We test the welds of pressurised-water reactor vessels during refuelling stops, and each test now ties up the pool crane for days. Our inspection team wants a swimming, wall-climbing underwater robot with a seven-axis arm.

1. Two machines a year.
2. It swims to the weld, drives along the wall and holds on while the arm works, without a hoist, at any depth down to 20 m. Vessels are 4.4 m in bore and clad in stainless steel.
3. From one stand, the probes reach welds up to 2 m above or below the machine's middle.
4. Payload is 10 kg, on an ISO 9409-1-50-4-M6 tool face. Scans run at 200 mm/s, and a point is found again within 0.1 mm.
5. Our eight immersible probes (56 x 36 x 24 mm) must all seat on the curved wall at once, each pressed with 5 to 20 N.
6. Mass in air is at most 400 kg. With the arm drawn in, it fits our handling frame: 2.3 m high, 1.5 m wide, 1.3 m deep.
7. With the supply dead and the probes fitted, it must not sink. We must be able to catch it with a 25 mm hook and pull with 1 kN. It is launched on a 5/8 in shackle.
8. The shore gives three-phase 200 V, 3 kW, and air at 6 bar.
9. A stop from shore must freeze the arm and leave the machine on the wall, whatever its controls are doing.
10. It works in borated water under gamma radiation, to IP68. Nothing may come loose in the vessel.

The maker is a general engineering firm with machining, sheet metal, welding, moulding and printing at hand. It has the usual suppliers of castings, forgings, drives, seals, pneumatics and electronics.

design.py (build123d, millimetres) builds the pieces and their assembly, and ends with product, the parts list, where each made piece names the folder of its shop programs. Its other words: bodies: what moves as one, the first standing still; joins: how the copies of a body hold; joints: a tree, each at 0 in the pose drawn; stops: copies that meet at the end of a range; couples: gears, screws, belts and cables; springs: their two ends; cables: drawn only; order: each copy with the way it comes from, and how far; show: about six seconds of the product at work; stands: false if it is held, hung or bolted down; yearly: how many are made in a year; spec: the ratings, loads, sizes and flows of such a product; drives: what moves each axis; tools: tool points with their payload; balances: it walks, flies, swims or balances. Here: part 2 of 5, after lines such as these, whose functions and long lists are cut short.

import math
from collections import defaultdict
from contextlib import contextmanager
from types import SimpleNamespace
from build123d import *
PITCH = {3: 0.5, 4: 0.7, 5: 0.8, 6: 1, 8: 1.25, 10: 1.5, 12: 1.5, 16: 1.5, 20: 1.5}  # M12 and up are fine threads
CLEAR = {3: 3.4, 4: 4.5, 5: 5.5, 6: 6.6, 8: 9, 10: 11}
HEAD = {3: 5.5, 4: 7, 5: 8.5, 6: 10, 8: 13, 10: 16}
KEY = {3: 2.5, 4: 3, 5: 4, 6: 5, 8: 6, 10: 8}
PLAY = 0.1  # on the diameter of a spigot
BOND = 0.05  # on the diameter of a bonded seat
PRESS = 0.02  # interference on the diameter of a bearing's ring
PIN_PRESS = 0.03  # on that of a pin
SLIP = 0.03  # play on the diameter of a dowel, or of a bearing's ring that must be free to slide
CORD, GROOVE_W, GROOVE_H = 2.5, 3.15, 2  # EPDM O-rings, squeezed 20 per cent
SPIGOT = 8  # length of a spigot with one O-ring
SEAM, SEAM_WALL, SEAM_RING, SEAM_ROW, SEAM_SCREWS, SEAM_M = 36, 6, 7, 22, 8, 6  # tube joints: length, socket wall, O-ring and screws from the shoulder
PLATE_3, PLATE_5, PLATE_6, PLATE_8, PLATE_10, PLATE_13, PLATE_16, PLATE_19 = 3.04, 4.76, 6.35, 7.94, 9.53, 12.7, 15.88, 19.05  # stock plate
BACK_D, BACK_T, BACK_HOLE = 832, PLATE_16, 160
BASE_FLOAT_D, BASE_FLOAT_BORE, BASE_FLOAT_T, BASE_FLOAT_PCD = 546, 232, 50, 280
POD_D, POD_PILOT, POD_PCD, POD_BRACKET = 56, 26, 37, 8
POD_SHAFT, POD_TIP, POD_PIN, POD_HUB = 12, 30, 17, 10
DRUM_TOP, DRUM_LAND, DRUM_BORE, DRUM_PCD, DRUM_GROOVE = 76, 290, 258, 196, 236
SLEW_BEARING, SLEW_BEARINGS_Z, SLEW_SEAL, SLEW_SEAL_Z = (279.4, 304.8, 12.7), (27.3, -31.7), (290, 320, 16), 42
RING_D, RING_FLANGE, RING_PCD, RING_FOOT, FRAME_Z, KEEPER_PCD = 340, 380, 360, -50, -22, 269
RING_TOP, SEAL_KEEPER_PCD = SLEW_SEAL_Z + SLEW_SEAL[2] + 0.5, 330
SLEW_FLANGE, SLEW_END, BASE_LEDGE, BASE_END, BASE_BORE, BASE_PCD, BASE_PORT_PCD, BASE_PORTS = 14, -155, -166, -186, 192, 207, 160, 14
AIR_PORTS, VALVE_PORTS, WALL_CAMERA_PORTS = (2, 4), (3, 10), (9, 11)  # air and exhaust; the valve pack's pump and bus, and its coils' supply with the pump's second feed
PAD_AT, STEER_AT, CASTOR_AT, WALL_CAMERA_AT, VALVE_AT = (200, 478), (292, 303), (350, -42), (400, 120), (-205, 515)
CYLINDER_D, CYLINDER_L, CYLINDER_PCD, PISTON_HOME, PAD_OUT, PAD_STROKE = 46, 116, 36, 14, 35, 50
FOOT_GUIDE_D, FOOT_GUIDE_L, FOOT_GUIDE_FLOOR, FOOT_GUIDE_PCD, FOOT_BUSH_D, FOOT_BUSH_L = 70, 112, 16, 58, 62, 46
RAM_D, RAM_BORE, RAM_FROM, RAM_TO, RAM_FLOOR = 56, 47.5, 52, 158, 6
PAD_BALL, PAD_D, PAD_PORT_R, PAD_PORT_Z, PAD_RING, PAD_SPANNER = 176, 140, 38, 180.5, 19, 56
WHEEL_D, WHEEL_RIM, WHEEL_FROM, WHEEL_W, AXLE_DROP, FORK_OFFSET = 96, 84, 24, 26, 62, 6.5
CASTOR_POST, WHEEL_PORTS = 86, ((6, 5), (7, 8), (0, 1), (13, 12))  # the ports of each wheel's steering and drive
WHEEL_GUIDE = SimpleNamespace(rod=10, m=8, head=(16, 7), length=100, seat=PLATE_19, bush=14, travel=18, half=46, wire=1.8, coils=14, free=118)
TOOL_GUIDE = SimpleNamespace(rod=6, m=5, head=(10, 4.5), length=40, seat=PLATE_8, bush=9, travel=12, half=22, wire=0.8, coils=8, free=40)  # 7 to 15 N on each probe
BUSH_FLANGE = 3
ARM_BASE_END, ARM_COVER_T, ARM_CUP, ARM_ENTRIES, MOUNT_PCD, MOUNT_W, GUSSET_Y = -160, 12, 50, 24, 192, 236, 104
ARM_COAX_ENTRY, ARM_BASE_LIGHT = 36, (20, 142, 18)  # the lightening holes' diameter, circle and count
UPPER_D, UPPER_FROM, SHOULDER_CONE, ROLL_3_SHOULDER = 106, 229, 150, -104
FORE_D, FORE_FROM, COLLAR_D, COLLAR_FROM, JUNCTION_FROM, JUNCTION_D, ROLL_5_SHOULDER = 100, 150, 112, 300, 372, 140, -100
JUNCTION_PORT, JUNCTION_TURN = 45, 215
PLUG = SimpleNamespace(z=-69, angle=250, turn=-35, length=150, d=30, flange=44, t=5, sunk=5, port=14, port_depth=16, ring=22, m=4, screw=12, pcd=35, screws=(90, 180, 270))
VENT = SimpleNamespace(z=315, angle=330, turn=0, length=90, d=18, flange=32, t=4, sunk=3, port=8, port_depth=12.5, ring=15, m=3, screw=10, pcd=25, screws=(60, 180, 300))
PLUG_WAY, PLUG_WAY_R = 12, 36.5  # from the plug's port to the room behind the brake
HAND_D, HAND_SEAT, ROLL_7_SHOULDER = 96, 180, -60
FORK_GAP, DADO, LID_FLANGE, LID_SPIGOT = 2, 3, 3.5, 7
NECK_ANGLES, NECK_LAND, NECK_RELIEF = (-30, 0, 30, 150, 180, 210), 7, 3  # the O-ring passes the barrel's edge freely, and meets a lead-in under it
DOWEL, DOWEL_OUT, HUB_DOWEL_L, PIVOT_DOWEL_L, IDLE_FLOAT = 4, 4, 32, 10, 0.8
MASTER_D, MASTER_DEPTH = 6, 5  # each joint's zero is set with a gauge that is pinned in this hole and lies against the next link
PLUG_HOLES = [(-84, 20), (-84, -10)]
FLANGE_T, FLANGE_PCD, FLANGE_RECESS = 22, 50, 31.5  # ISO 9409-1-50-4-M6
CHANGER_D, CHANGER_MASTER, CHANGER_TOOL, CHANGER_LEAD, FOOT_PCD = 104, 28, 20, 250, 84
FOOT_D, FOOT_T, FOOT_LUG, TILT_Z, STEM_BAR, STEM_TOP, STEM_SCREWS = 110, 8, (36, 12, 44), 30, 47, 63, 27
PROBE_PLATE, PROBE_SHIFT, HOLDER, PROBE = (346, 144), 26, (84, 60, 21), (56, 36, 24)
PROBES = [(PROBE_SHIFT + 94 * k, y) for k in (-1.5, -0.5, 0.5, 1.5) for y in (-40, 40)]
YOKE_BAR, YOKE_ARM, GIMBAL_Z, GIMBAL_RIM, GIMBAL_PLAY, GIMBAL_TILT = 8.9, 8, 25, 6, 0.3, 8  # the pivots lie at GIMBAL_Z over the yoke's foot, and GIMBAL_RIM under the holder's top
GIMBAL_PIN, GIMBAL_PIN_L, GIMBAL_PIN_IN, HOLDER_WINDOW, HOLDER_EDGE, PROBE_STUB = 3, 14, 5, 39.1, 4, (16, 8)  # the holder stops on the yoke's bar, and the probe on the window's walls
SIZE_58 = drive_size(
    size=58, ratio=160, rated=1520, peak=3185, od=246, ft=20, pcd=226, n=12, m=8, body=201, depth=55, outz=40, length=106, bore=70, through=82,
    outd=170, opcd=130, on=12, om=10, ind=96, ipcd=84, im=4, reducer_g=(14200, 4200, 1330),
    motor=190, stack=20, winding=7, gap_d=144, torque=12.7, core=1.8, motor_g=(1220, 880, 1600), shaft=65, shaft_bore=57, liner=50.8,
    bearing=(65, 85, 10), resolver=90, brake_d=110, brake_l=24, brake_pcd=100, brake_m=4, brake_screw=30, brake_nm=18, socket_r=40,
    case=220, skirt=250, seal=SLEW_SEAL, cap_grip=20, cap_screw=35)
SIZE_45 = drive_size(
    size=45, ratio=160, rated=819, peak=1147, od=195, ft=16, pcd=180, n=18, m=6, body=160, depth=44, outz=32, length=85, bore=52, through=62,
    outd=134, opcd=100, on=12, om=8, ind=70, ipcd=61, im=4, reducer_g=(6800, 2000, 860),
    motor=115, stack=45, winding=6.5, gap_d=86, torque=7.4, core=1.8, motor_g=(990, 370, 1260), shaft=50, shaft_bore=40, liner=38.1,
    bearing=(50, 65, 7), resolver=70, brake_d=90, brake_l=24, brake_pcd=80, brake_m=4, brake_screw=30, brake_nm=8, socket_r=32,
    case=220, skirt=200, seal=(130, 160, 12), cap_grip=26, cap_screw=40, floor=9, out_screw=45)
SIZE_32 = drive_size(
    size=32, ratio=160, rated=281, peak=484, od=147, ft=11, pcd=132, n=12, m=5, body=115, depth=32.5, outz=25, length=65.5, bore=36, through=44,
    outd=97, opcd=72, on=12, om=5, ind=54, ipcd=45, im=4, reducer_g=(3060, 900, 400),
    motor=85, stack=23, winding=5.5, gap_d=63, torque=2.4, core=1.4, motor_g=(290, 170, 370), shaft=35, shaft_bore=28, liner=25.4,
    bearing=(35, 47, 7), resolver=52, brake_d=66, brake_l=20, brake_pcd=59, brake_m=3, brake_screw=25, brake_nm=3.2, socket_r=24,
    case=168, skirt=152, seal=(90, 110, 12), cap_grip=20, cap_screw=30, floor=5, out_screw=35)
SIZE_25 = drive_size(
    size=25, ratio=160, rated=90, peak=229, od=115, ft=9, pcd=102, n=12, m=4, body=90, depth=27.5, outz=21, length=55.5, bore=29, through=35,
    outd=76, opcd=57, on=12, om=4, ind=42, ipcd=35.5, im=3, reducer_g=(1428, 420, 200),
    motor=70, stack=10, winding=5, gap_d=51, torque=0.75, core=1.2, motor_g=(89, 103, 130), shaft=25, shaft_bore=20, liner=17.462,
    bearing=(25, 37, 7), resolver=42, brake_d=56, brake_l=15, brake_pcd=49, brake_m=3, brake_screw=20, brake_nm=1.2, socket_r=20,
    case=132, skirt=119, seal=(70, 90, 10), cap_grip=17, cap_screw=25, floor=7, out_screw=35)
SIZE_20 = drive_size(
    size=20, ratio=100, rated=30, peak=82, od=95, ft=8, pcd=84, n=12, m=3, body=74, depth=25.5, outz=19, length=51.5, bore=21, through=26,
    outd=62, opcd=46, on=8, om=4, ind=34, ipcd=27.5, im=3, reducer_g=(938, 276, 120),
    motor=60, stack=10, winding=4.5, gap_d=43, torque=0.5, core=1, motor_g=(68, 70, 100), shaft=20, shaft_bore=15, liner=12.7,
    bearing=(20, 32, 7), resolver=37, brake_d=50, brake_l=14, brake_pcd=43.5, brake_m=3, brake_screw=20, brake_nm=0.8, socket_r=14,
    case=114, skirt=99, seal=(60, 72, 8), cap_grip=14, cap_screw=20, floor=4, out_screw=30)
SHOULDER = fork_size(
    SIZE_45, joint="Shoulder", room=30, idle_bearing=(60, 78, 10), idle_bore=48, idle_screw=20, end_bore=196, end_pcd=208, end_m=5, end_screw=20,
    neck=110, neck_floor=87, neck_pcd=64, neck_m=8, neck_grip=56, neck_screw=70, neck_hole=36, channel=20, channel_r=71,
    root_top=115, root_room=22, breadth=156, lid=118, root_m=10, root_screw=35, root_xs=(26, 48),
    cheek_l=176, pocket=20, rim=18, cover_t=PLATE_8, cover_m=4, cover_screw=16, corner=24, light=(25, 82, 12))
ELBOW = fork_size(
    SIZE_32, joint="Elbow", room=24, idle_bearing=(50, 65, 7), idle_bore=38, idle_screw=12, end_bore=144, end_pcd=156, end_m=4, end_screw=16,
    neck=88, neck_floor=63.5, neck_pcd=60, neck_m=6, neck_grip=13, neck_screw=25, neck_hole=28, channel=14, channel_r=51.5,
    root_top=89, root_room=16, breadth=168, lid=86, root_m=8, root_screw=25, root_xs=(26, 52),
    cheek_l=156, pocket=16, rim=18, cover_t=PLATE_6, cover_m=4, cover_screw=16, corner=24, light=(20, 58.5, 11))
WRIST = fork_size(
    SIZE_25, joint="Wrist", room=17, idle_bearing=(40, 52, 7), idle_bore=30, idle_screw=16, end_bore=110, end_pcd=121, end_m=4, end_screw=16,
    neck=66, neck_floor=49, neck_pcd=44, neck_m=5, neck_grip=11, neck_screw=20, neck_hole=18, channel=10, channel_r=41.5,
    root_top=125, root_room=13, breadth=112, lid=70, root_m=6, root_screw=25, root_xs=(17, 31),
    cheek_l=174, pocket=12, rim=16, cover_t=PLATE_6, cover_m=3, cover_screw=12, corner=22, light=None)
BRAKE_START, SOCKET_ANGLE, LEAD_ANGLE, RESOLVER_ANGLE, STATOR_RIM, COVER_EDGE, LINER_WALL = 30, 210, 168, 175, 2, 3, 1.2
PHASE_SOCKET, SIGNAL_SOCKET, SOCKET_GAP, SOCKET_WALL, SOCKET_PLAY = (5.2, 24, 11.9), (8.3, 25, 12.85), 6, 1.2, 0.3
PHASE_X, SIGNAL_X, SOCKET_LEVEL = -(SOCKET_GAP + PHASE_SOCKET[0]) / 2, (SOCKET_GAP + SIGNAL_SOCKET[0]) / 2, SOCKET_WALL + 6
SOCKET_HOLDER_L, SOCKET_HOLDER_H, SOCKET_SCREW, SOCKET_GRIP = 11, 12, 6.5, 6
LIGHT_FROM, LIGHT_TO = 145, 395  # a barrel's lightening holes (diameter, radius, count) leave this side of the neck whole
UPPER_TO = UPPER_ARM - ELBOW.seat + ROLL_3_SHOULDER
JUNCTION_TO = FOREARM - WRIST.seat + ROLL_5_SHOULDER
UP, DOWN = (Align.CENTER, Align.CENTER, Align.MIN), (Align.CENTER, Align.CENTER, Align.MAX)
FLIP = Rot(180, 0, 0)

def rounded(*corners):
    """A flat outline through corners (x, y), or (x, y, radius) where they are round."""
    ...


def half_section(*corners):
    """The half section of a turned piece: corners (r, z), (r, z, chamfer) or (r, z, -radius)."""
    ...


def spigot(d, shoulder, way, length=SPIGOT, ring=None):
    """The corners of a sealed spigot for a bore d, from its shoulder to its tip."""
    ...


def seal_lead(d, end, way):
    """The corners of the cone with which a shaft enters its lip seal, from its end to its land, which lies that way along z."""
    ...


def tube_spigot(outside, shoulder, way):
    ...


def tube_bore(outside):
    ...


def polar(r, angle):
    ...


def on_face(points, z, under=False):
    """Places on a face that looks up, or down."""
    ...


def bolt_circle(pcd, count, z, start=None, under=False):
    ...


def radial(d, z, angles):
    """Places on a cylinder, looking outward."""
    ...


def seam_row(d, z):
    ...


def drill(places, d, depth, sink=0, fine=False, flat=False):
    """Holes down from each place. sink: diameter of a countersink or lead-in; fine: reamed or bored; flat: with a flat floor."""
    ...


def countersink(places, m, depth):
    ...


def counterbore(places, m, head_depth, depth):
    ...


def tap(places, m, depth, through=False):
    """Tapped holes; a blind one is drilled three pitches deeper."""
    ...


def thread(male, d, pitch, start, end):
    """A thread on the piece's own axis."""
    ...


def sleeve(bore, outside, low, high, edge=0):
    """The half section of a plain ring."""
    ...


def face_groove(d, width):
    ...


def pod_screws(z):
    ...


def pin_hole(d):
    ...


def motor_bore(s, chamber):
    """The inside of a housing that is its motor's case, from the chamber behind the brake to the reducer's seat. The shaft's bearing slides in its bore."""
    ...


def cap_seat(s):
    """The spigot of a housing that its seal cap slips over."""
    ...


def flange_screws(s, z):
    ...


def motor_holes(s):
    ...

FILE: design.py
def make_slew_housing():
    s, flange = SIZE_58, RING_FOOT - SLEW_FLANGE
    with BuildPart() as housing:
        revolve(half_section(
            (s.skirt / 2, 0, 1), (s.skirt / 2, RING_FOOT + SPIGOT), *spigot(SLEW_SEAL[1], RING_FOOT, 1)[::-1], (RING_FLANGE / 2, RING_FOOT, 0.5), (RING_FLANGE / 2, flange, 1),
            (s.case / 2, flange, -5), (s.case / 2, SLEW_END, 0.5), (BASE_BORE / 2, SLEW_END, 0.8), *motor_bore(s, BASE_BORE / 2)), Axis.Z)
        motor_holes(s)
        drill(bolt_circle(RING_PCD, 12, RING_FOOT), CLEAR[8], SLEW_FLANGE)
        tap(bolt_circle(BASE_PCD, 6, SLEW_END, under=True), 5, 10.5)
        tap(base_float_screws(flange), 6, 9.5)
    return housing.part


def make_slew_ring():
    """Both bearings slide in its plain bore: they take the tilting moment, and the reducer's own bearing alone locates the drum along the axis."""
    seal, seat = SLEW_SEAL[1] / 2, (SLEW_BEARING[1] + SLIP) / 2
    with BuildPart() as ring:
        revolve(half_section(
            (seal, RING_TOP, 1), (RING_D / 2, RING_TOP, 1), (RING_D / 2, FRAME_Z), (RING_FLANGE / 2, FRAME_Z, 0.5), (RING_FLANGE / 2, RING_FOOT, 0.5), (seal, RING_FOOT, 0.8),
            (seal, RING_FOOT + 12), (seat, RING_FOOT + 12, 0.6), (seat, SLEW_SEAL_Z, 1), (seal, SLEW_SEAL_Z)), Axis.Z)
        drill(bolt_circle(RING_PCD, 12, RING_FOOT, under=True), CLEAR[8], FRAME_Z - RING_FOOT)
        tap(bolt_circle(SEAL_KEEPER_PCD, 12, RING_TOP), 4, 9)
        drill(radial(RING_D, FRAME_Z + PLATE_19 + 10, [90]), MASTER_D, MASTER_DEPTH, fine=True)
    return ring.part


def make_bearing_spacer():
    with BuildPart() as spacer:
        revolve(sleeve(SLEW_BEARING[0] + 0.3, SLEW_BEARING[0] + 8, SLEW_BEARINGS_Z[1] + SLEW_BEARING[2], SLEW_BEARINGS_Z[0], 0.4), Axis.Z)
    return spacer.part


def make_seal_keeper():
    """Holds the slew's seal in against pressure from inside."""
    with BuildPart() as keeper:
        with BuildSketch():
            Circle(RING_D / 2)
            Circle(DRUM_LAND / 2 + 5, mode=Mode.SUBTRACT)
        extrude(amount=PLATE_5)
        countersink(bolt_circle(SEAL_KEEPER_PCD, 12, PLATE_5), 4, PLATE_5)
    return keeper.part


def output_pilot(s):
    """The underside of a hub: a pilot in the reducer's output, and room for the end of its input shaft."""
    pilot, room = s.through / 2 + 2.45, s.through / 2 + 1
    return (pilot, s.outz), (pilot, s.outz - 0.8), (room, s.outz - 0.8), (room, s.outz + 2), ((s.liner + PLAY) / 2, s.outz + 2)


def output_screws(s, z, under=False):
    return bolt_circle(s.opcd, s.on, z, under=under)


DRUM_GRIP = 14


def make_slew_drum():
    s, pilot, shoulder, foot = SIZE_58, BACK_HOLE / 2 - 0.2, SLEW_BEARINGS_Z[0] + SLEW_BEARING[2], SLEW_BEARINGS_Z[1]
    with BuildPart() as drum:
        revolve(half_section(
            ((s.liner + PLAY) / 2, DRUM_TOP + 3, 0.5), (pilot, DRUM_TOP + 3, 1), (pilot, DRUM_TOP), (DRUM_LAND / 2, DRUM_TOP, 1.5), (DRUM_LAND / 2, shoulder, 0.8),
            (SLEW_BEARING[0] / 2 + PRESS, shoulder), (SLEW_BEARING[0] / 2 + PRESS, foot, 0.8), (DRUM_BORE / 2, foot, 0.5), (DRUM_BORE / 2, s.outz),
            (s.through / 2 + 1, s.outz), *output_pilot(s)[3:]), Axis.Z)
        extrude(Pos(0, 0, DRUM_TOP) * face_groove(DRUM_GROOVE, GROOVE_W), -GROOVE_H, mode=Mode.SUBTRACT)
        counterbore(output_screws(s, DRUM_TOP + 3), s.om, DRUM_TOP + 3 - s.outz - DRUM_GRIP, DRUM_TOP + 3 - s.outz)
        tap(bolt_circle(DRUM_PCD, 12, DRUM_TOP), 8, 22)
        tap(bolt_circle(KEEPER_PCD, 6, foot, under=True), 4, 9)
    return drum.part


def make_bearing_keeper():
    with BuildPart() as keeper:
        with BuildSketch():
            Circle(SLEW_BEARING[0] / 2 + 3.5)
            Circle(DRUM_BORE / 2 - 2.5, mode=Mode.SUBTRACT)
        extrude(amount=PLATE_5)
        countersink(bolt_circle(KEEPER_PCD, 6, PLATE_5), 4, PLATE_5)
    return keeper.part


def base_ports():
    return [Rot(0, 0, (k + 0.5) * 360 / BASE_PORTS) * Pos(BASE_PORT_PCD / 2, 0, BASE_LEDGE) * FLIP for k in range(BASE_PORTS)]


def inner_elbow(k):
    """The seat of the elbow on the dry side of an air port."""
    return base_ports()[k] * FLIP * Pos(0, 0, SLEW_END - BASE_LEDGE) * Rot(0, 0, -110)


def make_base_cover():
    """Its cable entries stand on a ledge, behind the boss that would meet the wall first."""
    boss = BASE_PORT_PCD / 2 - 12
    with BuildPart() as cover:
        revolve(half_section(
            (0, BASE_END), (boss, BASE_END, 3), (boss, BASE_LEDGE), (SIZE_58.case / 2, BASE_LEDGE, 1), (SIZE_58.case / 2, SLEW_END, 0.5), *spigot(BASE_BORE, SLEW_END, 1),
            (BASE_BORE / 2 - 7, SLEW_END + SPIGOT, 0.5), (BASE_BORE / 2 - 7, SLEW_END), (boss - 5, SLEW_END, 3), (boss - 5, BASE_END + 8), (0, BASE_END + 8)), Axis.Z)
        drill(bolt_circle(BASE_PCD, 6, BASE_LEDGE, under=True), CLEAR[5], SLEW_END - BASE_LEDGE)
        tap([port for k, port in enumerate(base_ports()) if k not in AIR_PORTS], 12, SLEW_END - BASE_LEDGE, through=True)
        tap([base_ports()[k] for k in AIR_PORTS], 6, SLEW_END - BASE_LEDGE, through=True)  # a push-in elbow from each side makes an air bulkhead
    return cover.part


def base_float_screws(z):
    return bolt_circle(BASE_FLOAT_PCD, 4, z, 0, under=True)


def base_float_outline():
    with BuildSketch() as outline:
        Circle(BASE_FLOAT_D / 2)
    return outline.face()


def make_base_float():
    """Two lie on each other round the slew's motor."""
    with BuildPart() as ring:
        extrude(base_float_outline(), BASE_FLOAT_T)
        drill([FLIP], BASE_FLOAT_BORE, BASE_FLOAT_T)
        drill(base_float_screws(0), 8, BASE_FLOAT_T)
        drill(bolt_circle(RING_PCD, 12, 0, under=True), 16, 10, flat=True)  # over the heads of the ring's screws
    return ring.part


def corners(at):
    return [(sx * at[0], sy * at[1]) for sx in (-1, 1) for sy in (1, -1)]


def camera_feet(side):
    return [(side * (WALL_CAMERA_AT[0] - 95), WALL_CAMERA_AT[1] + y) for y in (-25, 25)]


VALVE_FEET = [(VALVE_AT[0] + x, VALVE_AT[1] + 30) for x in (-14, 14)]


def foot_screws(z):
    return bolt_circle(CYLINDER_PCD, 4, z) + bolt_circle(FOOT_GUIDE_PCD, 6, z)


def make_base_frame():
    side = [(110, 235, 60), (160, 420, 60), (160, 562, 20), (240, 562, 20), (240, 395, 40), (365, 345, 25), (365, 265, 20), (325, 240, 15), (325, 45, 20), (380, 5, 20),
            (380, -110, 30), (325, -160, 30), (325, -240, 15), (365, -265, 20), (365, -345, 25), (240, -395, 40), (240, -518, 30), (160, -518, 30), (160, -420, 60), (110, -235, 60)]
    with BuildPart() as plate:
        with BuildSketch():
            add(rounded(*side, *[(-x, y, r) for x, y, r in side[::-1]]))
            Circle(RING_D / 2 + 0.3, mode=Mode.SUBTRACT)
            with Locations(*corners(STEER_AT)):
                Circle(POD_D / 2 + 3, mode=Mode.SUBTRACT)
            with Locations(*corners(PAD_AT)):
                Circle(12, mode=Mode.SUBTRACT)
            with Locations(*corners((235, 125))):  # windows for water and cables
                SlotOverall(170, 70, rotation=90, mode=Mode.SUBTRACT)
        extrude(amount=PLATE_19)
        tap(bolt_circle(RING_PCD, 12, PLATE_19), 8, PLATE_19, through=True)
        drill([Pos(x, y) * p for x, y in corners(PAD_AT) for p in foot_screws(PLATE_19)], CLEAR[5], PLATE_19)
        drill(on_face([(x + k * WHEEL_GUIDE.half, y) for x, y in corners(STEER_AT) for k in (-1, 1)], PLATE_19), WHEEL_GUIDE.bush, PLATE_19, fine=True)
        drill(on_face(camera_feet(-1) + camera_feet(1) + VALVE_FEET, PLATE_19), CLEAR[6], PLATE_19)
        drill(on_face([(k * CASTOR_AT[0], CASTOR_AT[1]) for k in (-1, 1)], PLATE_19), CLEAR[10], PLATE_19)
    return plate.part


def make_wheel_carrier():
    with BuildPart() as carrier:
        with BuildSketch():
            add(rounded((-WHEEL_GUIDE.half - 13, -13, 8), (0, -40, 30), (WHEEL_GUIDE.half + 13, -13, 8), (WHEEL_GUIDE.half + 13, 13, 8), (0, 40, 30), (-WHEEL_GUIDE.half - 13, 13, 8)))
            Circle(POD_PILOT / 2 + 0.15, mode=Mode.SUBTRACT)
        extrude(amount=PLATE_8)
        countersink(pod_screws(PLATE_8), 4, PLATE_8)
        tap(on_face([(-WHEEL_GUIDE.half, 0), (WHEEL_GUIDE.half, 0)], PLATE_8), WHEEL_GUIDE.m, PLATE_8, through=True)
    return carrier.part


FORK_HUB, FORK_TOP = 28, AXLE_DROP - POD_HUB


def fork_leg():
    with BuildSketch() as leg:
        Circle(POD_D / 2)
        add(rounded((-POD_D / 2, 0), (POD_D / 2, 0), (POD_D / 2, FORK_TOP, 10), (-POD_D / 2, FORK_TOP, 10)))
    return leg.sketch


def fork_boss():
    return rounded((-FORK_HUB / 2, AXLE_DROP - POD_TIP, 3), (FORK_HUB / 2, AXLE_DROP - POD_TIP, 3), (FORK_HUB / 2, FORK_TOP), (-FORK_HUB / 2, FORK_TOP))


def make_wheel_fork():
    """The drive pod seats on z = 0; the steering shaft comes in along -y."""
    with BuildPart() as fork:
        extrude(fork_leg(), POD_BRACKET)
        extrude(fork_boss(), -FORK_OFFSET - 12)
        drill([Pos(0, 0, POD_BRACKET)], POD_PILOT + PLAY, POD_BRACKET, fine=True)
        countersink(pod_screws(POD_BRACKET), 4, POD_BRACKET)
        drill([Pos(0, FORK_TOP, -FORK_OFFSET) * Rot(-90, 0, 0)], POD_SHAFT + 0.03, POD_TIP - POD_HUB, fine=True)
        drill([Pos(FORK_HUB / 2, AXLE_DROP - POD_PIN, -FORK_OFFSET) * Rot(0, 90, 0)], 4, FORK_HUB, fine=True)
    return fork.part


def make_wheel():
    bore, rim, face = POD_SHAFT / 2 + 0.03, WHEEL_RIM / 2, WHEEL_FROM + WHEEL_W
    with BuildPart() as wheel:
        revolve(half_section(
            (bore, POD_HUB, 0.5), (FORK_HUB / 2, POD_HUB, 0.5), (FORK_HUB / 2, WHEEL_FROM), (rim, WHEEL_FROM, 0.8), (rim, face), (rim + 2, face), (rim + 2, face + 18, -17),
            (12, face + 24, -40), (0, face + 24), (0, POD_TIP + 1), (bore, POD_TIP + 1)), Axis.Z)
        drill(pin_hole(FORK_HUB), 4, FORK_HUB, fine=True)
    return wheel.part


def guide_bush(g):
    """Seats in its plate below z = 0, carries the spring on its flange, and ends the travel with its tip."""
    bore, r, tip = g.rod / 2 + PLAY, g.bush / 2, g.length - g.seat - g.travel
    with BuildPart() as bush:
        revolve(half_section(
            (bore, -g.seat + 0.5, 0.3), (r + 0.03, -g.seat + 0.5, 0.5), (r + 0.03, 0), (r + 3.4, 0), (r + 3.4, BUSH_FLANGE), (r, BUSH_FLANGE), (r, tip, 0.5), (bore, tip, 0.3)), Axis.Z)
    return bush.part


def guide_spring(g):
    with BuildPart() as spring:
        revolve(sleeve(g.bush + 1.4, g.bush + 1.4 + 2 * g.wire, 0, g.length - g.seat - BUSH_FLANGE), Axis.Z)
    return spring.part


def make_wheel_bush():
    return guide_bush(WHEEL_GUIDE)


def make_wheel_spring():
    return guide_spring(WHEEL_GUIDE)


def make_foot_guide():
    """Stands round the cylinder, and takes the foot's side load off its rod."""
    floor, room, seat = CYLINDER_D / 2 + 0.25, RAM_D / 2 + 1, FOOT_GUIDE_L - FOOT_BUSH_L
    with BuildPart() as guide:
        revolve(half_section(
            (floor, 0, 0.5), (FOOT_GUIDE_D / 2, 0, 1), (FOOT_GUIDE_D / 2, FOOT_GUIDE_L, 1), (FOOT_BUSH_D / 2, FOOT_GUIDE_L, 0.6), (FOOT_BUSH_D / 2, seat), (room, seat),
            (room, FOOT_GUIDE_FLOOR), (floor, FOOT_GUIDE_FLOOR)), Axis.Z)
        tap(bolt_circle(FOOT_GUIDE_PCD, 6, 0, under=True), 5, 11.5)
        drill(radial(FOOT_GUIDE_D, FOOT_GUIDE_FLOOR + 6, (0, 180)), 8, FOOT_GUIDE_D / 2 - room + 0.5)  # the water passes in and out here
    return guide.part


def make_foot_bush():
    with BuildPart() as bush:
        revolve(half_section(*[(r, z, 0.6) for r, z in ((RAM_D / 2, 0), (FOOT_BUSH_D / 2 + 0.04, 0), (FOOT_BUSH_D / 2 + 0.04, FOOT_BUSH_L), (RAM_D / 2, FOOT_BUSH_L))]), Axis.Z)
    return bush.part


def make_foot_ram():
    """A cup over the cylinder's nose, which slides in the guide's bush."""
    r, floor = RAM_D / 2 - PLAY, RAM_TO - RAM_FLOOR
    with BuildPart() as ram:
        revolve(half_section((RAM_BORE / 2, RAM_FROM, 0.5), (r, RAM_FROM, 1), (r, RAM_TO, 1), (0, RAM_TO), (0, floor), (RAM_BORE / 2, floor)), Axis.Z)
        drill([Pos(0, 0, RAM_TO)], CLEAR[10], RAM_FLOOR)
    return ram.part


def pad_port():
    return Pos(PAD_PORT_R, 0, PAD_PORT_Z) * FLIP


def make_pad_plate():
    """An O-ring under the swivel's shoulder seals the thread. The elbow stands on an open land, where a spanner reaches it."""
    seat, face, ring = PAD_BALL + 10, PAD_BALL + 21, (PAD_RING + GROOVE_W) / 2
    with BuildPart() as plate:
        revolve(half_section(
            (0, seat + GROOVE_H), (ring, seat + GROOVE_H), (ring, seat), (19, seat), (19, PAD_BALL - 4, 0.5), (23, PAD_BALL - 4), (26, PAD_PORT_Z), (PAD_PORT_R + 8, PAD_PORT_Z),
            (PAD_D / 2 - 8, PAD_BALL + 12), (PAD_D / 2 - 8, face, 0.5), (0, face)), Axis.Z)
        tap([Pos(0, 0, face)], 16, face - seat - GROOVE_H, through=True)
        tap([pad_port()], 6, face - PAD_PORT_Z, through=True)
        drill(bolt_circle(PAD_SPANNER, 2, face), 5, 5)  # for a pin spanner
    return plate.part


def make_castor_post():
    with BuildPart() as post:
        revolve(sleeve(0, 44, 0, CASTOR_POST, 1), Axis.Z)
        tap([Pos(0, 0, CASTOR_POST)], 12, 20)
        tap([FLIP], 10, 19)
    return post.part


# ---- Pieces that every joint of one size has
def make_motor_shaft(s):
    """Steps down from the rotor's seat to the bearing's, which is k5, and again to that of resolver and brake."""
    r, bore, pilot, flange = (s.shaft - BOND) / 2, s.shaft_bore / 2, s.ind / 2 + 0.02, s.input_end - 4
    rotor, seat, seat_end = r + 0.5, (s.shaft + PRESS / 2) / 2, s.bearing_top - s.bearing[2]
    with BuildPart() as shaft:
        revolve(half_section(
            (bore, s.input_end), (pilot, s.input_end), (pilot, s.input_end + 3, 0.3), (pilot + 3, s.input_end + 3, 0.3), (pilot + 3, flange, 0.3), (rotor + 0.5, flange),
            (rotor + 0.5, s.stack_top + 2), (rotor, s.stack_top + 2), (rotor, s.bearing_top), (seat, s.bearing_top), (seat, seat_end), (r, seat_end - 1),
            (r, s.brake_end + 1, 0.5), (bore, s.brake_end + 1, 0.3)), Axis.Z)
        with Locations((r - 1, 0, s.brake_end)):  # the flat that drives the brake's disc
            Box(5, s.shaft, s.brake_l - 1, align=(Align.MIN, Align.CENTER, Align.MIN), mode=Mode.SUBTRACT)
        drill(bolt_circle(s.ipcd, 6, s.input_end), CLEAR[s.im], 4)
    return shaft.part


def make_seal_cap(s):
    r, seal = s.case / 2, s.seal[1] / 2
    ledge = max(s.seal[0] / 2 + 3, s.outd / 2 + 1)  # the seal's ledge clears the hub and the reducer's turning flange
    with BuildPart() as cap:
        revolve(half_section(
            (s.skirt / 2, -9.5, 0.8), (r, -9.5, 0.5), (r, s.cap_top, 2), (seal, s.cap_top, 0.6), (seal, s.outz + 2), (ledge, s.outz + 2), (ledge, s.outz),
            ((s.body + PLAY) / 2, s.outz), ((s.body + PLAY) / 2, s.ft, 0.5), (s.skirt / 2, s.ft)), Axis.Z)
        counterbore(flange_screws(s, s.cap_top), s.m, s.cap_top - s.cap_grip, s.cap_top - s.ft)
        drill(radial(s.case, s.cap_top - 7, [0]), MASTER_D, MASTER_DEPTH, fine=True)
    return cap.part


def dowel_hole(s, z, under=False):
    """Clocks reducer, hub and the next link to each other."""
    return on_face([(0, s.opcd / 2)], z, under)


def make_output_hub(s):
    with BuildPart() as hub:
        revolve(half_section(
            ((s.liner + PLAY) / 2, s.hub_top, 0.5), *spigot(s.seal[0], s.hub_top - SPIGOT, 1)[:0:-1], *seal_lead(s.seal[0] - PLAY, s.outz, 1)[::-1], *output_pilot(s)), Axis.Z)
        drill(output_screws(s, s.hub_top), CLEAR[s.om], s.hub_top - s.outz)
        drill(dowel_hole(s, s.hub_top), DOWEL - PIN_PRESS, s.hub_top - s.outz, fine=True)
    return hub.part


def make_socket_holder():
    """Is screwed to the brake's back. A joint's two sockets are bonded into it, and their plugs stand free."""
    inner, outer = (SOCKET_GAP / 2 + size[0] + SOCKET_PLAY / 2 + SOCKET_WALL for size in (PHASE_SOCKET, SIGNAL_SOCKET))
    with BuildPart() as holder:
        with Locations(((outer - inner) / 2, SOCKET_SCREW)):
            Box(inner + outer, SOCKET_HOLDER_L, SOCKET_HOLDER_H, align=UP)
        for x, size in ((PHASE_X, PHASE_SOCKET), (SIGNAL_X, SIGNAL_SOCKET)):
            with Locations((x, SOCKET_SCREW, SOCKET_WALL)):
                Box(size[0] + SOCKET_PLAY, SOCKET_HOLDER_L, SOCKET_HOLDER_H, align=UP, mode=Mode.SUBTRACT)
        with Locations((0, SOCKET_SCREW, SOCKET_GRIP)):  # room for the screw's head
            Box(SOCKET_GAP, SOCKET_HOLDER_L, SOCKET_HOLDER_H, align=UP, mode=Mode.SUBTRACT)
        drill([Pos(0, SOCKET_SCREW, SOCKET_GRIP)], CLEAR[3], SOCKET_GRIP)
    return holder.part


def make_cable_liner(s):
    """Turns with the output, and keeps the cables off the fast motor shaft."""
    with BuildPart() as liner:
        revolve(sleeve(s.liner - 2 * LINER_WALL, s.liner, s.brake_end - 2, s.hub_top), Axis.Z)
    return liner.part


# ---- Pitch joints: a barrel between two cheeks on a root
def neck_seat(s, height):
    return Pos(0, height, s.middle) * Rot(-90, 0, 0)


def neck_screws(s, z):
    return on_face([polar(s.neck_pcd / 2, a) for a in NECK_ANGLES], z)


def end_screws(s, z):
    return bolt_circle(s.end_pcd, 6, z, under=True)


def make_barrel(s):
    rear, chamber, step = s.end_inside - SPIGOT, s.channel_r + s.channel / 2 + 0.5, s.middle - s.neck / 2 - 6
    with BuildPart() as barrel:
        revolve(half_section(*cap_seat(s), (s.case / 2, rear, 0.5), (s.end_bore / 2, rear, 0.8), (s.end_bore / 2, step), (chamber, step), *motor_bore(s, chamber)), Axis.Z)
        motor_holes(s)
        tap(end_screws(s, rear), s.end_m, 2 * s.end_m + 1.5)
        drill(on_face([(0, s.channel_r)], s.brake_top, under=True), s.channel, s.middle - s.brake_top, flat=True)  # the cables' way past the motor
        if s.light:
            d, r, count = s.light
            drill(on_face([polar(r, LIGHT_FROM + k * (LIGHT_TO - LIGHT_FROM) / (count - 1)) for k in range(count)], step, under=True), d, -step - s.depth - 4, flat=True)
        drill([neck_seat(s, s.case / 2)], s.neck + NECK_RELIEF, s.case / 2 - s.neck_floor - NECK_LAND, flat=True)
        drill([neck_seat(s, s.neck_floor + NECK_LAND)], s.neck, NECK_LAND, sink=s.neck + 1.6, fine=True, flat=True)
        drill([neck_seat(s, s.neck_floor)], s.neck_hole, s.neck_floor - s.channel_r + s.channel / 4, flat=True)
        tap([neck_seat(s, s.neck_floor) * p for p in neck_screws(s, 0)], s.neck_m, s.neck_screw - s.neck_grip + 1.5)
    return barrel.part


def make_barrel_end(s):
    """Holds the support bearing and the seal of the idle side."""
    seal, seat, rear = s.seal[1] / 2, (s.idle_bearing[1] - PRESS) / 2, s.end_inside - SPIGOT
    with BuildPart() as end:
        revolve(half_section(
            (seal, s.end_face, 0.6), (s.case / 2, s.end_face, 1), (s.case / 2, rear, 0.5), *spigot(s.end_bore, rear, 1), (seat - 2, s.end_inside), (seat - 2, s.end_inside - 2),
            (seat, s.end_inside - 2), (seat, s.end_face + s.seal[2] + 1, 0.6), (seal, s.end_face + s.seal[2] + 1)), Axis.Z)
        counterbore(end_screws(s, s.end_face), s.end_m, rear - s.end_face - s.end_screw + 2 * s.end_m, rear - s.end_face)
    return end.part


def make_idle_pivot(s):
    """Slides in its bearing, and stands off it: the reducer's bearing alone locates the barrel between the cheeks."""
    foot, top, stub = s.end_face - FORK_GAP - SPIGOT, s.end_face + s.seal[2], (s.idle_bearing[0] - SLIP) / 2
    shoulder = s.end_inside - 2 - s.idle_bearing[2] - IDLE_FLOAT
    with BuildPart() as pivot:
        revolve(half_section(
            (s.idle_bore / 2, foot, 2), *spigot(s.seal[0], foot + SPIGOT, -1)[:0:-1], *seal_lead(s.seal[0] - PLAY, top, -1)[::-1], (stub + 1.5, top), (stub + 1.5, shoulder),
            (stub, shoulder), (stub, s.end_inside - 2, 0.5), (s.idle_bore / 2, s.end_inside - 2, 2)), Axis.Z)
        tap(output_screws(s, foot, under=True), s.om, s.idle_screw - s.floor + 1.5)
        drill(dowel_hole(s, foot, under=True), DOWEL - PIN_PRESS, PIVOT_DOWEL_L - DOWEL_OUT + 1, fine=True)
    return pivot.part


def cheek_outline(s, inset=0):
    """Round about the pitch axis and square at the root, which lies toward -y."""
    r, corner = s.case / 2 - inset, s.corner - inset
    x, y = s.breadth / 2 - s.corner, s.corner - s.cheek_l
    lean = math.degrees(math.acos((s.case / 2 - s.corner) / math.hypot(x, y)) + math.atan2(y, x))
    top, foot = polar(r, lean), Vector(x, y) + Vector(polar(corner, lean))
    with BuildSketch() as outline:
        with BuildLine():
            ThreePointArc(top, (0, r), (-top[0], top[1]))
            for side in (-1, 1):
                Line((side * top[0], top[1]), (side * foot.X, foot.Y))
                RadiusArc((side * foot.X, foot.Y), (side * x, y - corner), side * corner)
            Line((-x, y - corner), (x, y - corner))
        make_face()
    return outline.face() if outline.face().normal_at().Z > 0 else -outline.face()


def cover_groove(s, width=GROOVE_W):
    middle = s.rim - 3.5
    return cheek_outline(s, middle - width / 2) - cheek_outline(s, middle + width / 2)


def cover_screws(s, z):
    inset = s.rim / 2 - 1
    r, x, y = s.case / 2 - inset, s.breadth / 2 - s.corner, s.corner - s.cheek_l
    corner = Vector(x, y) + Vector(polar(s.corner - inset, -45))
    flank = cheek_outline(s, inset).edges().filter_by(GeomType.LINE).sort_by(Axis.X)[-1].center()
    half = [polar(r, 65), polar(r, 15), (flank.X, flank.Y), (corner.X, corner.Y)]
    return on_face([(side * a, b) for side in (-1, 1) for a, b in half], z)


def root_screws(s, z):
    return on_face([(side * x, -s.root_top - s.root_t / 2) for side in (-1, 1) for x in s.root_xs], z)


def cheek_way(s):
    return 0, s.way_z - s.root_foot


def make_cheek(s):
    floor = SPIGOT + s.floor
    with BuildPart() as cheek:
        extrude(cheek_outline(s), s.cheek_t)
        extrude(Pos(0, 0, s.cheek_t) * cheek_outline(s, s.rim), -s.pocket, mode=Mode.SUBTRACT)
        extrude(Pos(0, 0, s.cheek_t) * cover_groove(s), -GROOVE_H, mode=Mode.SUBTRACT)
        with Locations((0, -s.root_top - s.root_t / 2)):  # the dado that locates the root
            Box(s.case + 2, s.root_t + PLAY, DADO, align=UP, mode=Mode.SUBTRACT)
        extrude(Pos(*cheek_way(s), DADO) * face_groove(s.way + 6, GROOVE_W), GROOVE_H, mode=Mode.SUBTRACT)
        drill([FLIP], s.seal[0], SPIGOT, sink=s.seal[0] + 1.6, fine=True, flat=True)
        drill([Pos(0, 0, floor)], s.idle_bore, s.floor)
        drill(output_screws(s, floor), CLEAR[s.om], s.floor)
        drill(dowel_hole(s, SPIGOT, under=True), DOWEL + SLIP, s.floor, fine=True)
        drill(root_screws(s, floor), CLEAR[s.root_m], floor - DADO)
        drill(on_face([cheek_way(s)], floor), s.way, floor - DADO)
        tap(cover_screws(s, s.cheek_t), s.cover_m, s.cover_screw - s.cover_t + 2)
    return cheek.part


def make_cover(s):
    with BuildPart() as cover:
        extrude(cheek_outline(s), s.cover_t)
        fillet(cover.edges().group_by(Axis.Z)[-1], COVER_EDGE)
        extrude(cheek_outline(s, s.rim), s.cover_t - 4, mode=Mode.SUBTRACT)
        countersink(cover_screws(s, s.cover_t), s.cover_m, s.cover_t)
    return cover.part


def root_outline(s):
    with BuildSketch() as outline:
        RectangleRounded(s.breadth, s.span + 2 * DADO, 1)
        if s is SHOULDER:  # round like the arm's base
            Circle(s.case / 2)
            fillet([v for v in outline.vertices() if abs(v.Y) > 1 and abs(Vector(v).length - s.case / 2) < 0.01], 16)
    return outline.face()


def lid_screws(s, z):
    return bolt_circle(s.lid + 13, 4, z)


def make_fork_root(s):
    """Sits on the hub of the roll joint before it, at z = 0; the cheeks lie at both ends of y."""
    floor, end = SPIGOT + s.floor, s.span / 2 + DADO
    with BuildPart() as root:
        extrude(root_outline(s), s.root_t)
        drill([FLIP], s.seal[0], SPIGOT, sink=s.seal[0] + 1.6, fine=True, flat=True)
        drill([Pos(0, 0, s.root_t)], s.lid, s.root_t - floor, sink=s.lid + 1.6, fine=True, flat=True)
        drill([Pos(0, 0, floor)], round(s.liner), s.floor)
        drill(output_screws(s, floor), CLEAR[s.om], s.floor)
        drill(dowel_hole(s, SPIGOT, under=True), DOWEL + SLIP, s.floor, fine=True)
        tap(lid_screws(s, s.root_t), 3, 8)
        drill([Pos(0, end, s.way_z) * Rot(-90, 0, 0)], s.way, end - s.lid / 2 + 3)
        for side in (-1, 1):
            tap([Pos(k * x, side * end, s.root_t / 2) * Rot(-90 * side, 0, 0) for k in (-1, 1) for x in s.root_xs], s.root_m, s.root_screw - floor + DADO + 2)
    return root.part


def make_root_lid(s):
    with BuildPart() as lid:
        revolve(half_section((0, LID_FLANGE), (s.lid / 2 + 12, LID_FLANGE, 0.8), (s.lid / 2 + 12, 0), *spigot(s.lid, 0, -1, LID_SPIGOT), (s.lid / 2 - 6, -LID_SPIGOT), (s.lid / 2 - 6, -1),
            (0, -1)), Axis.Z)
        countersink(lid_screws(s, LID_FLANGE), 3, LID_FLANGE)
    return lid.part


# ---- Links. A neck's or tube's z is the distance from the pitch axis before it.
def make_arm_base():
    s = SIZE_45
    with BuildPart() as base:
        revolve(half_section(*cap_seat(s), (s.case / 2, ARM_BASE_END, 0.5), (82, ARM_BASE_END, 0.8), *motor_bore(s, 82)), Axis.Z)
        motor_holes(s)
        tap(bolt_circle(MOUNT_PCD, 8, ARM_BASE_END, under=True), 10, 21)
        drill(bolt_circle(*ARM_BASE_LIGHT[1:], s.brake_top, under=True), ARM_BASE_LIGHT[0], -s.brake_top - s.depth - 4, flat=True)
    return base.part


def arm_entries():
    return on_face([(0, ARM_ENTRIES), (0, -ARM_ENTRIES)], ARM_BASE_END - ARM_COVER_T - ARM_CUP, under=True)


def coax_entry():
    return Pos(ARM_COAX_ENTRY, 0, ARM_BASE_END - ARM_COVER_T - ARM_CUP) * FLIP

def make_arm_base_cover():
    back = ARM_BASE_END - ARM_COVER_T
    with BuildPart() as cover:
        revolve(half_section(
            (0, back - ARM_CUP), (59.7, back - ARM_CUP, 2), (59.7, back), (SIZE_45.case / 2, back, 0.5), (SIZE_45.case / 2, ARM_BASE_END, 0.5), *spigot(164, ARM_BASE_END, 1),
            (74, ARM_BASE_END + SPIGOT), (74, ARM_BASE_END - 4), (52, ARM_BASE_END - 4), (52, back - ARM_CUP + 12), (0, back - ARM_CUP + 12)), Axis.Z)
        drill(bolt_circle(MOUNT_PCD, 8, ARM_BASE_END), CLEAR[10], ARM_COVER_T)
        tap(arm_entries(), 20, 12, through=True)
        tap([coax_entry()], 12, 12, through=True)
    return cover.part


def neck_foot(s):
    """The end of a neck that is screwed into the side of its barrel, from the inner flange round to the barrel's crest."""
    return ((s.neck_hole / 2, s.neck_floor + s.neck_grip, 1), (s.neck_hole / 2, s.neck_floor, 1), *spigot(s.neck, s.neck_floor + SPIGOT, -1)[:0:-1], ((s.neck - PLAY) / 2, s.case / 2 + 1))


def make_shoulder_neck():
    s, bore = SHOULDER, tube_bore(UPPER_D) / 2
    crest = s.case / 2 + 1
    with BuildPart() as neck:
        revolve(half_section(
            *neck_foot(s), (SHOULDER_CONE / 2, crest, 1), (SHOULDER_CONE / 2, crest + 10, 1), (SHOULDER_CONE / 2 - 9, crest + 10), (SHOULDER_CONE / 2 - 9, crest + 28, -12),
            (UPPER_D / 2, crest + 62, -30),
            (UPPER_D / 2, UPPER_FROM, 0.3), *tube_spigot(UPPER_D, UPPER_FROM, 1), (bore, UPPER_FROM + SEAM, 0.5), (bore, s.neck_floor + s.neck_grip)), Axis.Z)
        drill([p * FLIP for p in neck_screws(s, s.neck_floor)], CLEAR[s.neck_m], s.neck_grip)
        tap(seam_row(UPPER_D - 2 * SEAM_WALL, UPPER_FROM + SEAM_ROW), SEAM_M, 7.5, through=True)
    return neck.part


def socket(outside, mouth, way, bore):
    """The corners of a tube joint's socket, from its mouth to the tube's bore."""
    r, floor = outside / 2 - SEAM_WALL, mouth + way * (SEAM + 0.5)
    return (r, mouth, 0.8), (r, floor), (bore / 2, floor)


UPPER_BORE, FORE_BORE = 88.9, 82.55  # as the stock tubes come


def make_upper_arm_tube():
    with BuildPart() as tube:
        revolve(half_section((UPPER_D / 2, UPPER_FROM, 0.3), (UPPER_D / 2, UPPER_TO, 0.3), *socket(UPPER_D, UPPER_TO, -1, UPPER_BORE), *socket(UPPER_D, UPPER_FROM, 1, UPPER_BORE)[::-1]), Axis.Z)
        countersink(seam_row(UPPER_D, UPPER_FROM + SEAM_ROW) + seam_row(UPPER_D, UPPER_TO - SEAM_ROW), SEAM_M, SEAM_WALL + 0.5)
    return tube.part


def roll_housing(s, outside, shoulder, flare):
    """The housing of a roll joint: its flare, then a slim motor case that ends in a tube joint."""
    bore = min(tube_bore(outside) / 2, s.lead_r + 3.4 if s is SIZE_20 else outside)
    revolve(half_section(*cap_seat(s)[:-1], *flare, (outside / 2, shoulder, 0.3), *tube_spigot(outside, shoulder, -1), (bore, shoulder - SEAM, 0.5), *motor_bore(s, bore)), Axis.Z)
    motor_holes(s)
    tap(seam_row(outside - 2 * SEAM_WALL, shoulder - SEAM_ROW), SEAM_M, outside / 2 - SEAM_WALL - bore + 0.5, through=True)


def make_upper_arm_housing():
    s = SIZE_32
    with BuildPart() as housing:
        roll_housing(s, UPPER_D, ROLL_3_SHOULDER, [(s.skirt / 2 + 2, -10, 0.5), (s.skirt / 2 + 2, -14), (s.body / 2 + 5, -24), (s.body / 2 + 5, -s.depth - 4), (UPPER_D / 2, -s.depth - 18)])
    return housing.part


def make_elbow_neck():
    s, bore = ELBOW, tube_bore(FORE_D) / 2
    with BuildPart() as neck:
        revolve(half_section(
            *neck_foot(s), (FORE_D / 2, s.case / 2 + 1, 2), (FORE_D / 2, FORE_FROM, 0.3), *tube_spigot(FORE_D, FORE_FROM, 1), (bore, FORE_FROM + SEAM, 0.5),
            (bore, s.neck_floor + s.neck_grip)), Axis.Z)
        drill([p * FLIP for p in neck_screws(s, s.neck_floor)], CLEAR[s.neck_m], s.neck_grip)
        tap(seam_row(FORE_D - 2 * SEAM_WALL, FORE_FROM + SEAM_ROW), SEAM_M, 7.5, through=True)
    return neck.part


def plug_seat(p):
    return radial(COLLAR_D - 2 * p.sunk, p.z, [p.angle])[0] * Rot(0, 0, p.turn)


def plug_screws(p, z):
    return on_face([polar(p.pcd / 2, angle) for angle in p.screws], z)


def plug_port(p):
    """The spot face, the port and the blind screw holes of a flanged plug."""
    drill([plug_seat(p) * Pos(0, 0, p.sunk)], p.flange + 1, p.sunk, flat=True)
    drill([plug_seat(p)], p.port, p.port_depth, flat=True)
    tap([plug_seat(p) * at for at in plug_screws(p, 0)], p.m, p.screw - p.t + 1.2)


def make_forearm_tube():
    with BuildPart() as tube:
        revolve(half_section(
            (FORE_D / 2, FORE_FROM, 0.3), (FORE_D / 2, COLLAR_FROM - 10), (COLLAR_D / 2, COLLAR_FROM), (COLLAR_D / 2, JUNCTION_FROM, 0.3),
            *socket(COLLAR_D, JUNCTION_FROM, -1, FORE_BORE), *socket(FORE_D, FORE_FROM, 1, FORE_BORE)[::-1]), Axis.Z)
        countersink(seam_row(FORE_D, FORE_FROM + SEAM_ROW) + seam_row(COLLAR_D, JUNCTION_FROM - SEAM_ROW), SEAM_M, SEAM_WALL + 0.5)
        plug_port(VENT)
    return tube.part


def junction_port(depth=0):
    return radial(JUNCTION_D - 2 * depth, JUNCTION_FROM + JUNCTION_PORT, [90])


def make_junction_housing():
    """The room in the forearm where the probe cables are joined, and their slack for the forearm's roll lies."""
    r, bore, belly = JUNCTION_D / 2, tube_bore(COLLAR_D) / 2, JUNCTION_FROM + 92
    with BuildPart() as housing:
        revolve(half_section(
            (bore, JUNCTION_FROM - SEAM, 0.5), *tube_spigot(COLLAR_D, JUNCTION_FROM, -1)[::-1], (r, JUNCTION_FROM, -6), (r, belly, -14), (COLLAR_D / 2, belly + 22), (COLLAR_D / 2, JUNCTION_TO, 0.3),
            *socket(COLLAR_D, JUNCTION_TO, -1, 2 * bore), (bore, belly - 8), (r - 11, belly - 8), (r - 11, JUNCTION_FROM + 9), (bore, JUNCTION_FROM + 9)), Axis.Z)
        drill(junction_port(), 37, 3, flat=True)
        tap(junction_port(3), 20, 9, through=True)
        turn = Rot(0, 0, -JUNCTION_TURN)
        tap([turn * p for p in seam_row(COLLAR_D - 2 * SEAM_WALL, JUNCTION_FROM - SEAM_ROW)], SEAM_M, 7.5, through=True)
        countersink([turn * p for p in seam_row(COLLAR_D, JUNCTION_TO - SEAM_ROW)], SEAM_M, SEAM_WALL + 0.5)
    return housing.part


def make_forearm_housing():
    s = SIZE_25
    with BuildPart() as housing:
        roll_housing(s, COLLAR_D, ROLL_5_SHOULDER, [(s.skirt / 2 + 3, -10, 0.5), (s.skirt / 2 + 3, -16), (COLLAR_D / 2, -32)])
        plug_port(PLUG)
        drill(on_face([polar(PLUG_WAY_R, PLUG.angle)], s.brake_top, under=True), PLUG_WAY, PLUG.z - s.brake_top)
        with Locations((*polar(PLUG_WAY_R, PLUG.angle), PLUG.z)):  # the drill's point
            Cone(PLUG_WAY / 2, 0, 0.3 * PLUG_WAY, align=UP, mode=Mode.SUBTRACT)
    return housing.part


def make_wrist_neck():
    s, mouth, bore = WRIST, HAND_SEAT + ROLL_7_SHOULDER, 60
    with BuildPart() as neck:
        revolve(half_section(*neck_foot(s), (HAND_D / 2, s.case / 2 + 1, 6), (HAND_D / 2, mouth, 0.3), *socket(HAND_D, mouth, -1, bore), (bore / 2, s.neck_floor + s.neck_grip)), Axis.Z)
        drill([p * FLIP for p in neck_screws(s, s.neck_floor)], CLEAR[s.neck_m], s.neck_grip)
        countersink(seam_row(HAND_D, mouth - SEAM_ROW), SEAM_M, SEAM_WALL + 0.5)
    return neck.part


def make_hand_housing():
    s = SIZE_20
    with BuildPart() as housing:
        roll_housing(s, HAND_D, ROLL_7_SHOULDER, [(s.case / 2, -10, 0.5), (s.case / 2, -40, 2), (HAND_D / 2, -40)])
    return housing.part


def make_plug_bracket():
    """Lies on the wrist's near cover under two of its screws."""
    feet = [p.position for p in cover_screws(WRIST, 0)[1:3]]
    with BuildPart() as bracket:
        with BuildSketch():
            add(rounded((feet[0].X + 8, feet[0].Y + 16, 6), (-96, 32, 8), (-96, -22, 8), (feet[1].X - 6, feet[1].Y - 9, 5), (feet[1].X + 8, feet[1].Y - 9, 5)))
        extrude(amount=PLATE_5)
        drill(on_face([(p.X, p.Y) for p in feet], PLATE_5), CLEAR[3], PLATE_5)
        drill(on_face(PLUG_HOLES, PLATE_5), CLEAR[4], PLATE_5)
    return bracket.part


# ---- Tool
def make_tool_flange():
    s = SIZE_20
    with BuildPart() as flange:
        revolve(half_section(
            (0, SPIGOT), (s.seal[0] / 2, SPIGOT), (s.seal[0] / 2, 0, 0.8), (HAND_D / 2, 0, 1), (HAND_D / 2, FLANGE_T, 1), (FLANGE_RECESS / 2, FLANGE_T, 0.5),
            (FLANGE_RECESS / 2, FLANGE_T - 6), (0, FLANGE_T - 6)), Axis.Z)
        counterbore(output_screws(s, FLANGE_T), s.om, FLANGE_T - SPIGOT - s.floor, FLANGE_T - SPIGOT)
        tap(bolt_circle(FLANGE_PCD, 4, FLANGE_T), 6, 8.5)
        drill(on_face([(FLANGE_PCD / 2, 0)], FLANGE_T), 6 - PIN_PRESS, 7, fine=True)
        drill(dowel_hole(s, SPIGOT, under=True), DOWEL + SLIP, DOWEL_OUT + 1.5, fine=True)
    return flange.part


def foot_lug():
    return Pos(0, PLATE_19 / 2 + FOOT_LUG[1] / 2) * rounded(*[(x * FOOT_LUG[0] / 2, y * FOOT_LUG[1] / 2, 2) for x, y in ((-1, -1), (1, -1), (1, 1), (-1, 1))])


def make_tool_foot():
    with BuildPart() as foot:
        Cylinder(FOOT_D / 2, FOOT_T, align=UP)
        extrude(foot_lug(), FOOT_LUG[2])
        drill(bolt_circle(FOOT_PCD, 4, FOOT_T), CLEAR[5], FOOT_T)
        drill([Pos(0, PLATE_19 / 2 + FOOT_LUG[1], TILT_Z) * Rot(-90, 0, 0)], CLEAR[10], FOOT_LUG[1])
    return foot.part


def make_tool_stem():
    """Clamped to the foot's lug at the origin, at the tilt that the weld asks for."""
    half, top = STEM_SCREWS + 12, STEM_TOP
    with BuildPart() as stem:
        with BuildSketch():
            add(rounded((-16, -16, 12), (16, -16, 12), (16, STEM_BAR, 2), (half, STEM_BAR), (half, top, 2), (-half, top, 2), (-half, STEM_BAR), (-16, STEM_BAR, 2)))
        extrude(amount=PLATE_19)
        tap([Pos(0, 0, PLATE_19)], 10, PLATE_19, through=True)
        tap([Pos(k * STEM_SCREWS, top, PLATE_19 / 2) * Rot(-90, 0, 0) for k in (-1, 1)], 6, top - STEM_BAR, through=True)
    return stem.part


def make_tool_bush():
    return guide_bush(TOOL_GUIDE)


def make_tool_spring():
    return guide_spring(TOOL_GUIDE)


def probe_guides(z):
    return on_face([(0, -TOOL_GUIDE.half), (0, TOOL_GUIDE.half)], z)


def stem_screws(z):
    return on_face([(-STEM_SCREWS, 0), (STEM_SCREWS, 0)], z)


def make_probe_plate():
    with BuildPart() as plate:
        with BuildSketch():
            with Locations((PROBE_SHIFT, 0)):
                RectangleRounded(*PROBE_PLATE, 20)
            with Locations(*[(x + PROBE_STUB[0], y) for x, y in PROBES]):  # for each probe's cable
                Circle(9, mode=Mode.SUBTRACT)
        extrude(amount=PLATE_8)
        drill([Pos(*at) * p for at in PROBES for p in probe_guides(PLATE_8)], TOOL_GUIDE.bush, PLATE_8, fine=True)
        drill(stem_screws(PLATE_8), CLEAR[6], PLATE_8)
    return plate.part


def make_probe_yoke():
    """Rides on two sprung rods, and carries the holder between its arms; y looks at the wall."""
    inside, top = HOLDER[1] / 2 + GIMBAL_PLAY, GIMBAL_Z + 4.5
    side = [(inside + YOKE_ARM, 0, 3), (inside + YOKE_ARM, top, 2), (inside, top), (inside, YOKE_BAR, 0.5)]
    with BuildPart() as yoke:
        with BuildSketch():
            add(rounded(*side, *[(-x, *rest) for x, *rest in side[::-1]]))
        extrude(amount=PLATE_13)
        tap([Pos(k * TOOL_GUIDE.half, 0, PLATE_13 / 2) * Rot(90, 0, 0) for k in (-1, 1)], TOOL_GUIDE.m, YOKE_BAR, through=True)
        drill([Pos(k * (inside + YOKE_ARM), GIMBAL_Z, PLATE_13 / 2) * Rot(0, 90 * k, 0) for k in (-1, 1)], GIMBAL_PIN - PIN_PRESS, YOKE_ARM, fine=True)
    return yoke.part


def holder_outlines():
    with BuildSketch() as outside:
        RectangleRounded(*HOLDER[:2], 14)
    with BuildSketch() as pocket:
        RectangleRounded(PROBE[0] + 2 * GIMBAL_PLAY, HOLDER_WINDOW, 6)
    return outside.face(), pocket.face()


def make_probe_holder():
    """The ring of a probe's gimbal: it rocks in the yoke about y, and the probe in it about x."""
    outside, window = holder_outlines()
    pivots = HOLDER[2] - GIMBAL_RIM
    with BuildPart() as holder:
        extrude(outside, HOLDER[2])
        fillet(holder.edges().group_by(Axis.Z)[-1], HOLDER_EDGE)
        extrude(window, HOLDER[2], mode=Mode.SUBTRACT)
        drill(radial(HOLDER[1], pivots, (90, 270)), GIMBAL_PIN + PLAY, (HOLDER[1] - HOLDER_WINDOW) / 2)
        drill(radial(HOLDER[0], pivots, (0, 180)), GIMBAL_PIN - PIN_PRESS, (HOLDER[0] - PROBE[0]) / 2 - GIMBAL_PLAY, fine=True)
    return holder.part


# ---- Bought parts, drawn to their sizes
def make_cap_screw(m, length):
    with BuildPart() as screw:
        revolve(half_section((0, -length), (m / 2, -length, 0.1 * m), (m / 2, 0), (HEAD[m] / 2, 0), (HEAD[m] / 2, m, 0.1 * m), (0, m)), Axis.Z)
        with BuildSketch(Plane.XY.offset(m)):
            RegularPolygon(KEY[m] / 2, 6, major_radius=False)
        extrude(amount=-0.55 * m, mode=Mode.SUBTRACT)
    return screw.part


def make_sunk_screw(m, length):
    with BuildPart() as screw:
        revolve(half_section((0, -length), (m / 2, -length, 0.1 * m), (m / 2, -0.62 * m), (1.12 * m, 0), (0, 0)), Axis.Z)
        with BuildSketch():
            RegularPolygon({3: 2, 4: 2.5, 5: 3, 6: 4}[m] / 2, 6, major_radius=False)
        extrude(amount=-0.44 * m, mode=Mode.SUBTRACT)
    return screw.part


def make_seal_screw(m, length, sunk=False):
    """A self-sealing screw, drawn without the O-ring under its head."""
    thread(True, m, PITCH[m], -0.62 * m * sunk, -length)
    return (make_sunk_screw if sunk else make_cap_screw)(m, length)


def make_ring(bore, outside, low, high, edge=0):
    """Pins, studs, clips, bands and tyres."""
    with BuildPart() as ring:
        revolve(sleeve(bore, outside, low, high, edge), Axis.Z)
    return ring.part


def make_thin_nut(m):
    """ISO 4035, fine pitch."""
    flats, height = 1.5 * m, m / 2
    with BuildPart() as nut:
        with BuildSketch():
            RegularPolygon(flats / 2, 6, major_radius=False)
        extrude(amount=height)
        revolve(sleeve(m, 1.2 * flats, 0, height, 0.1 * flats), Axis.Z, mode=Mode.INTERSECT)
    return nut.part


def make_o_ring(bore, cord=CORD):
    with BuildPart() as ring:
        Torus((bore + cord) / 2, cord / 2)
    return ring.part


def make_cover_seal(s):
    path = cheek_outline(s, s.rim - 3.5).outer_wire()
    with BuildPart() as seal:
        with BuildSketch(Plane(path @ 0, z_dir=path % 0)):
            Circle(CORD / 2)
        sweep(path=path)
    return seal.part


def raceway(r, bore, outside, width):
    """The corners of the groove in which a bearing's balls run, from z = 0 upward; its flanks are straight."""
    depth = 0.06 * (outside - bore)
    return (r, width / 2 - 2 * depth), (r - depth, width / 2 - depth / 2), (r - depth, width / 2 + depth / 2), (r, width / 2 + 2 * depth)


def make_inner_ring(bore, outside, width):
    r = bore / 2 + 0.16 * (outside - bore)
    with BuildPart() as ring:
        revolve(half_section((bore / 2, 0), (r, 0), *raceway(r, bore, outside, width), (r, width), (bore / 2, width)), Axis.Z)
    return ring.part


def make_outer_ring(bore, outside, width):
    """With the balls and their shields."""
    inside, race = bore / 2 + 0.16 * (outside - bore) + 0.05, outside / 2 - 0.16 * (outside - bore)
    with BuildPart() as ring:
        revolve(half_section((inside, 0.3), (race, 0.3), (race, 0), (outside / 2, 0, 0.2), (outside / 2, width, 0.2), (race, width), (race, width - 0.3), (inside, width - 0.3),
                             *raceway(inside, bore, outside, width)[::-1]), Axis.Z)
    return ring.part


def make_lip_seal(shaft, outside, width):
    """Its open side looks up, toward the water."""
    r, h = shaft / 2, (outside - shaft) / 2
    case = [(0.93, 0), (1, 0.1), (1, 0.9), (0.93, 1), (0.76, 1), (0.72, 0.95), (0.72, 0.28)]
    lip = [(0.3, 0.28), (0.3, 0.56), (0.38, 0.66), (0.3, 0.95), (0.23, 0.95), (-0.01, 0.72), (0.205, 0.28), (0.22, 0)]
    with BuildPart() as seal:
        revolve(half_section(*[(r + a * h, b * width) for a, b in case], *[(r + a * width, b * width) for a, b in lip]), Axis.Z)
    return seal.part


def make_reducer_case(s):
    output, shaft, body = s.outd / 2 + 0.45, s.through / 2 + 0.45, s.body / 2
    with BuildPart() as case:
        revolve(half_section((shaft, -s.depth), (body, -s.depth, 0.8), (body, 0), (s.od / 2, 0), (s.od / 2, s.ft), (body, s.ft), (body, s.outz - 1, 0.8), (output, s.outz - 1), (output, 2),
            (shaft, 2)), Axis.Z)
        drill(flange_screws(s, s.ft), CLEAR[s.m] + 0.1 * (s.m == 3), s.ft)
    return case.part


def make_reducer_output(s):
    shaft, seat = s.through / 2 + 0.45, s.through / 2 + 2.5
    with BuildPart() as output:
        revolve(half_section((shaft, 2.3), (s.outd / 2, 2.3, 0.5), (s.outd / 2, s.outz, 0.5), (seat, s.outz), (seat, s.outz - 1), (shaft, s.outz - 1)), Axis.Z)
        tap(output_screws(s, s.outz), s.om, 1.5 * s.om, through=True)
        drill(dowel_hole(s, s.outz), DOWEL + SLIP, 8)
    return output.part


def make_reducer_input(s):
    with BuildPart() as shaft:
        revolve(half_section((s.bore / 2, s.input_end), (s.ind / 2, s.input_end), (s.ind / 2, -s.depth - 0.4), (s.through / 2, -s.depth - 0.4), (s.through / 2, s.outz + 1, 0.5),
            (s.bore / 2, s.outz + 1)), Axis.Z)
        tap(bolt_circle(s.ipcd, 6, s.input_end, under=True), s.im, 4.5, through=True)
    return shaft.part
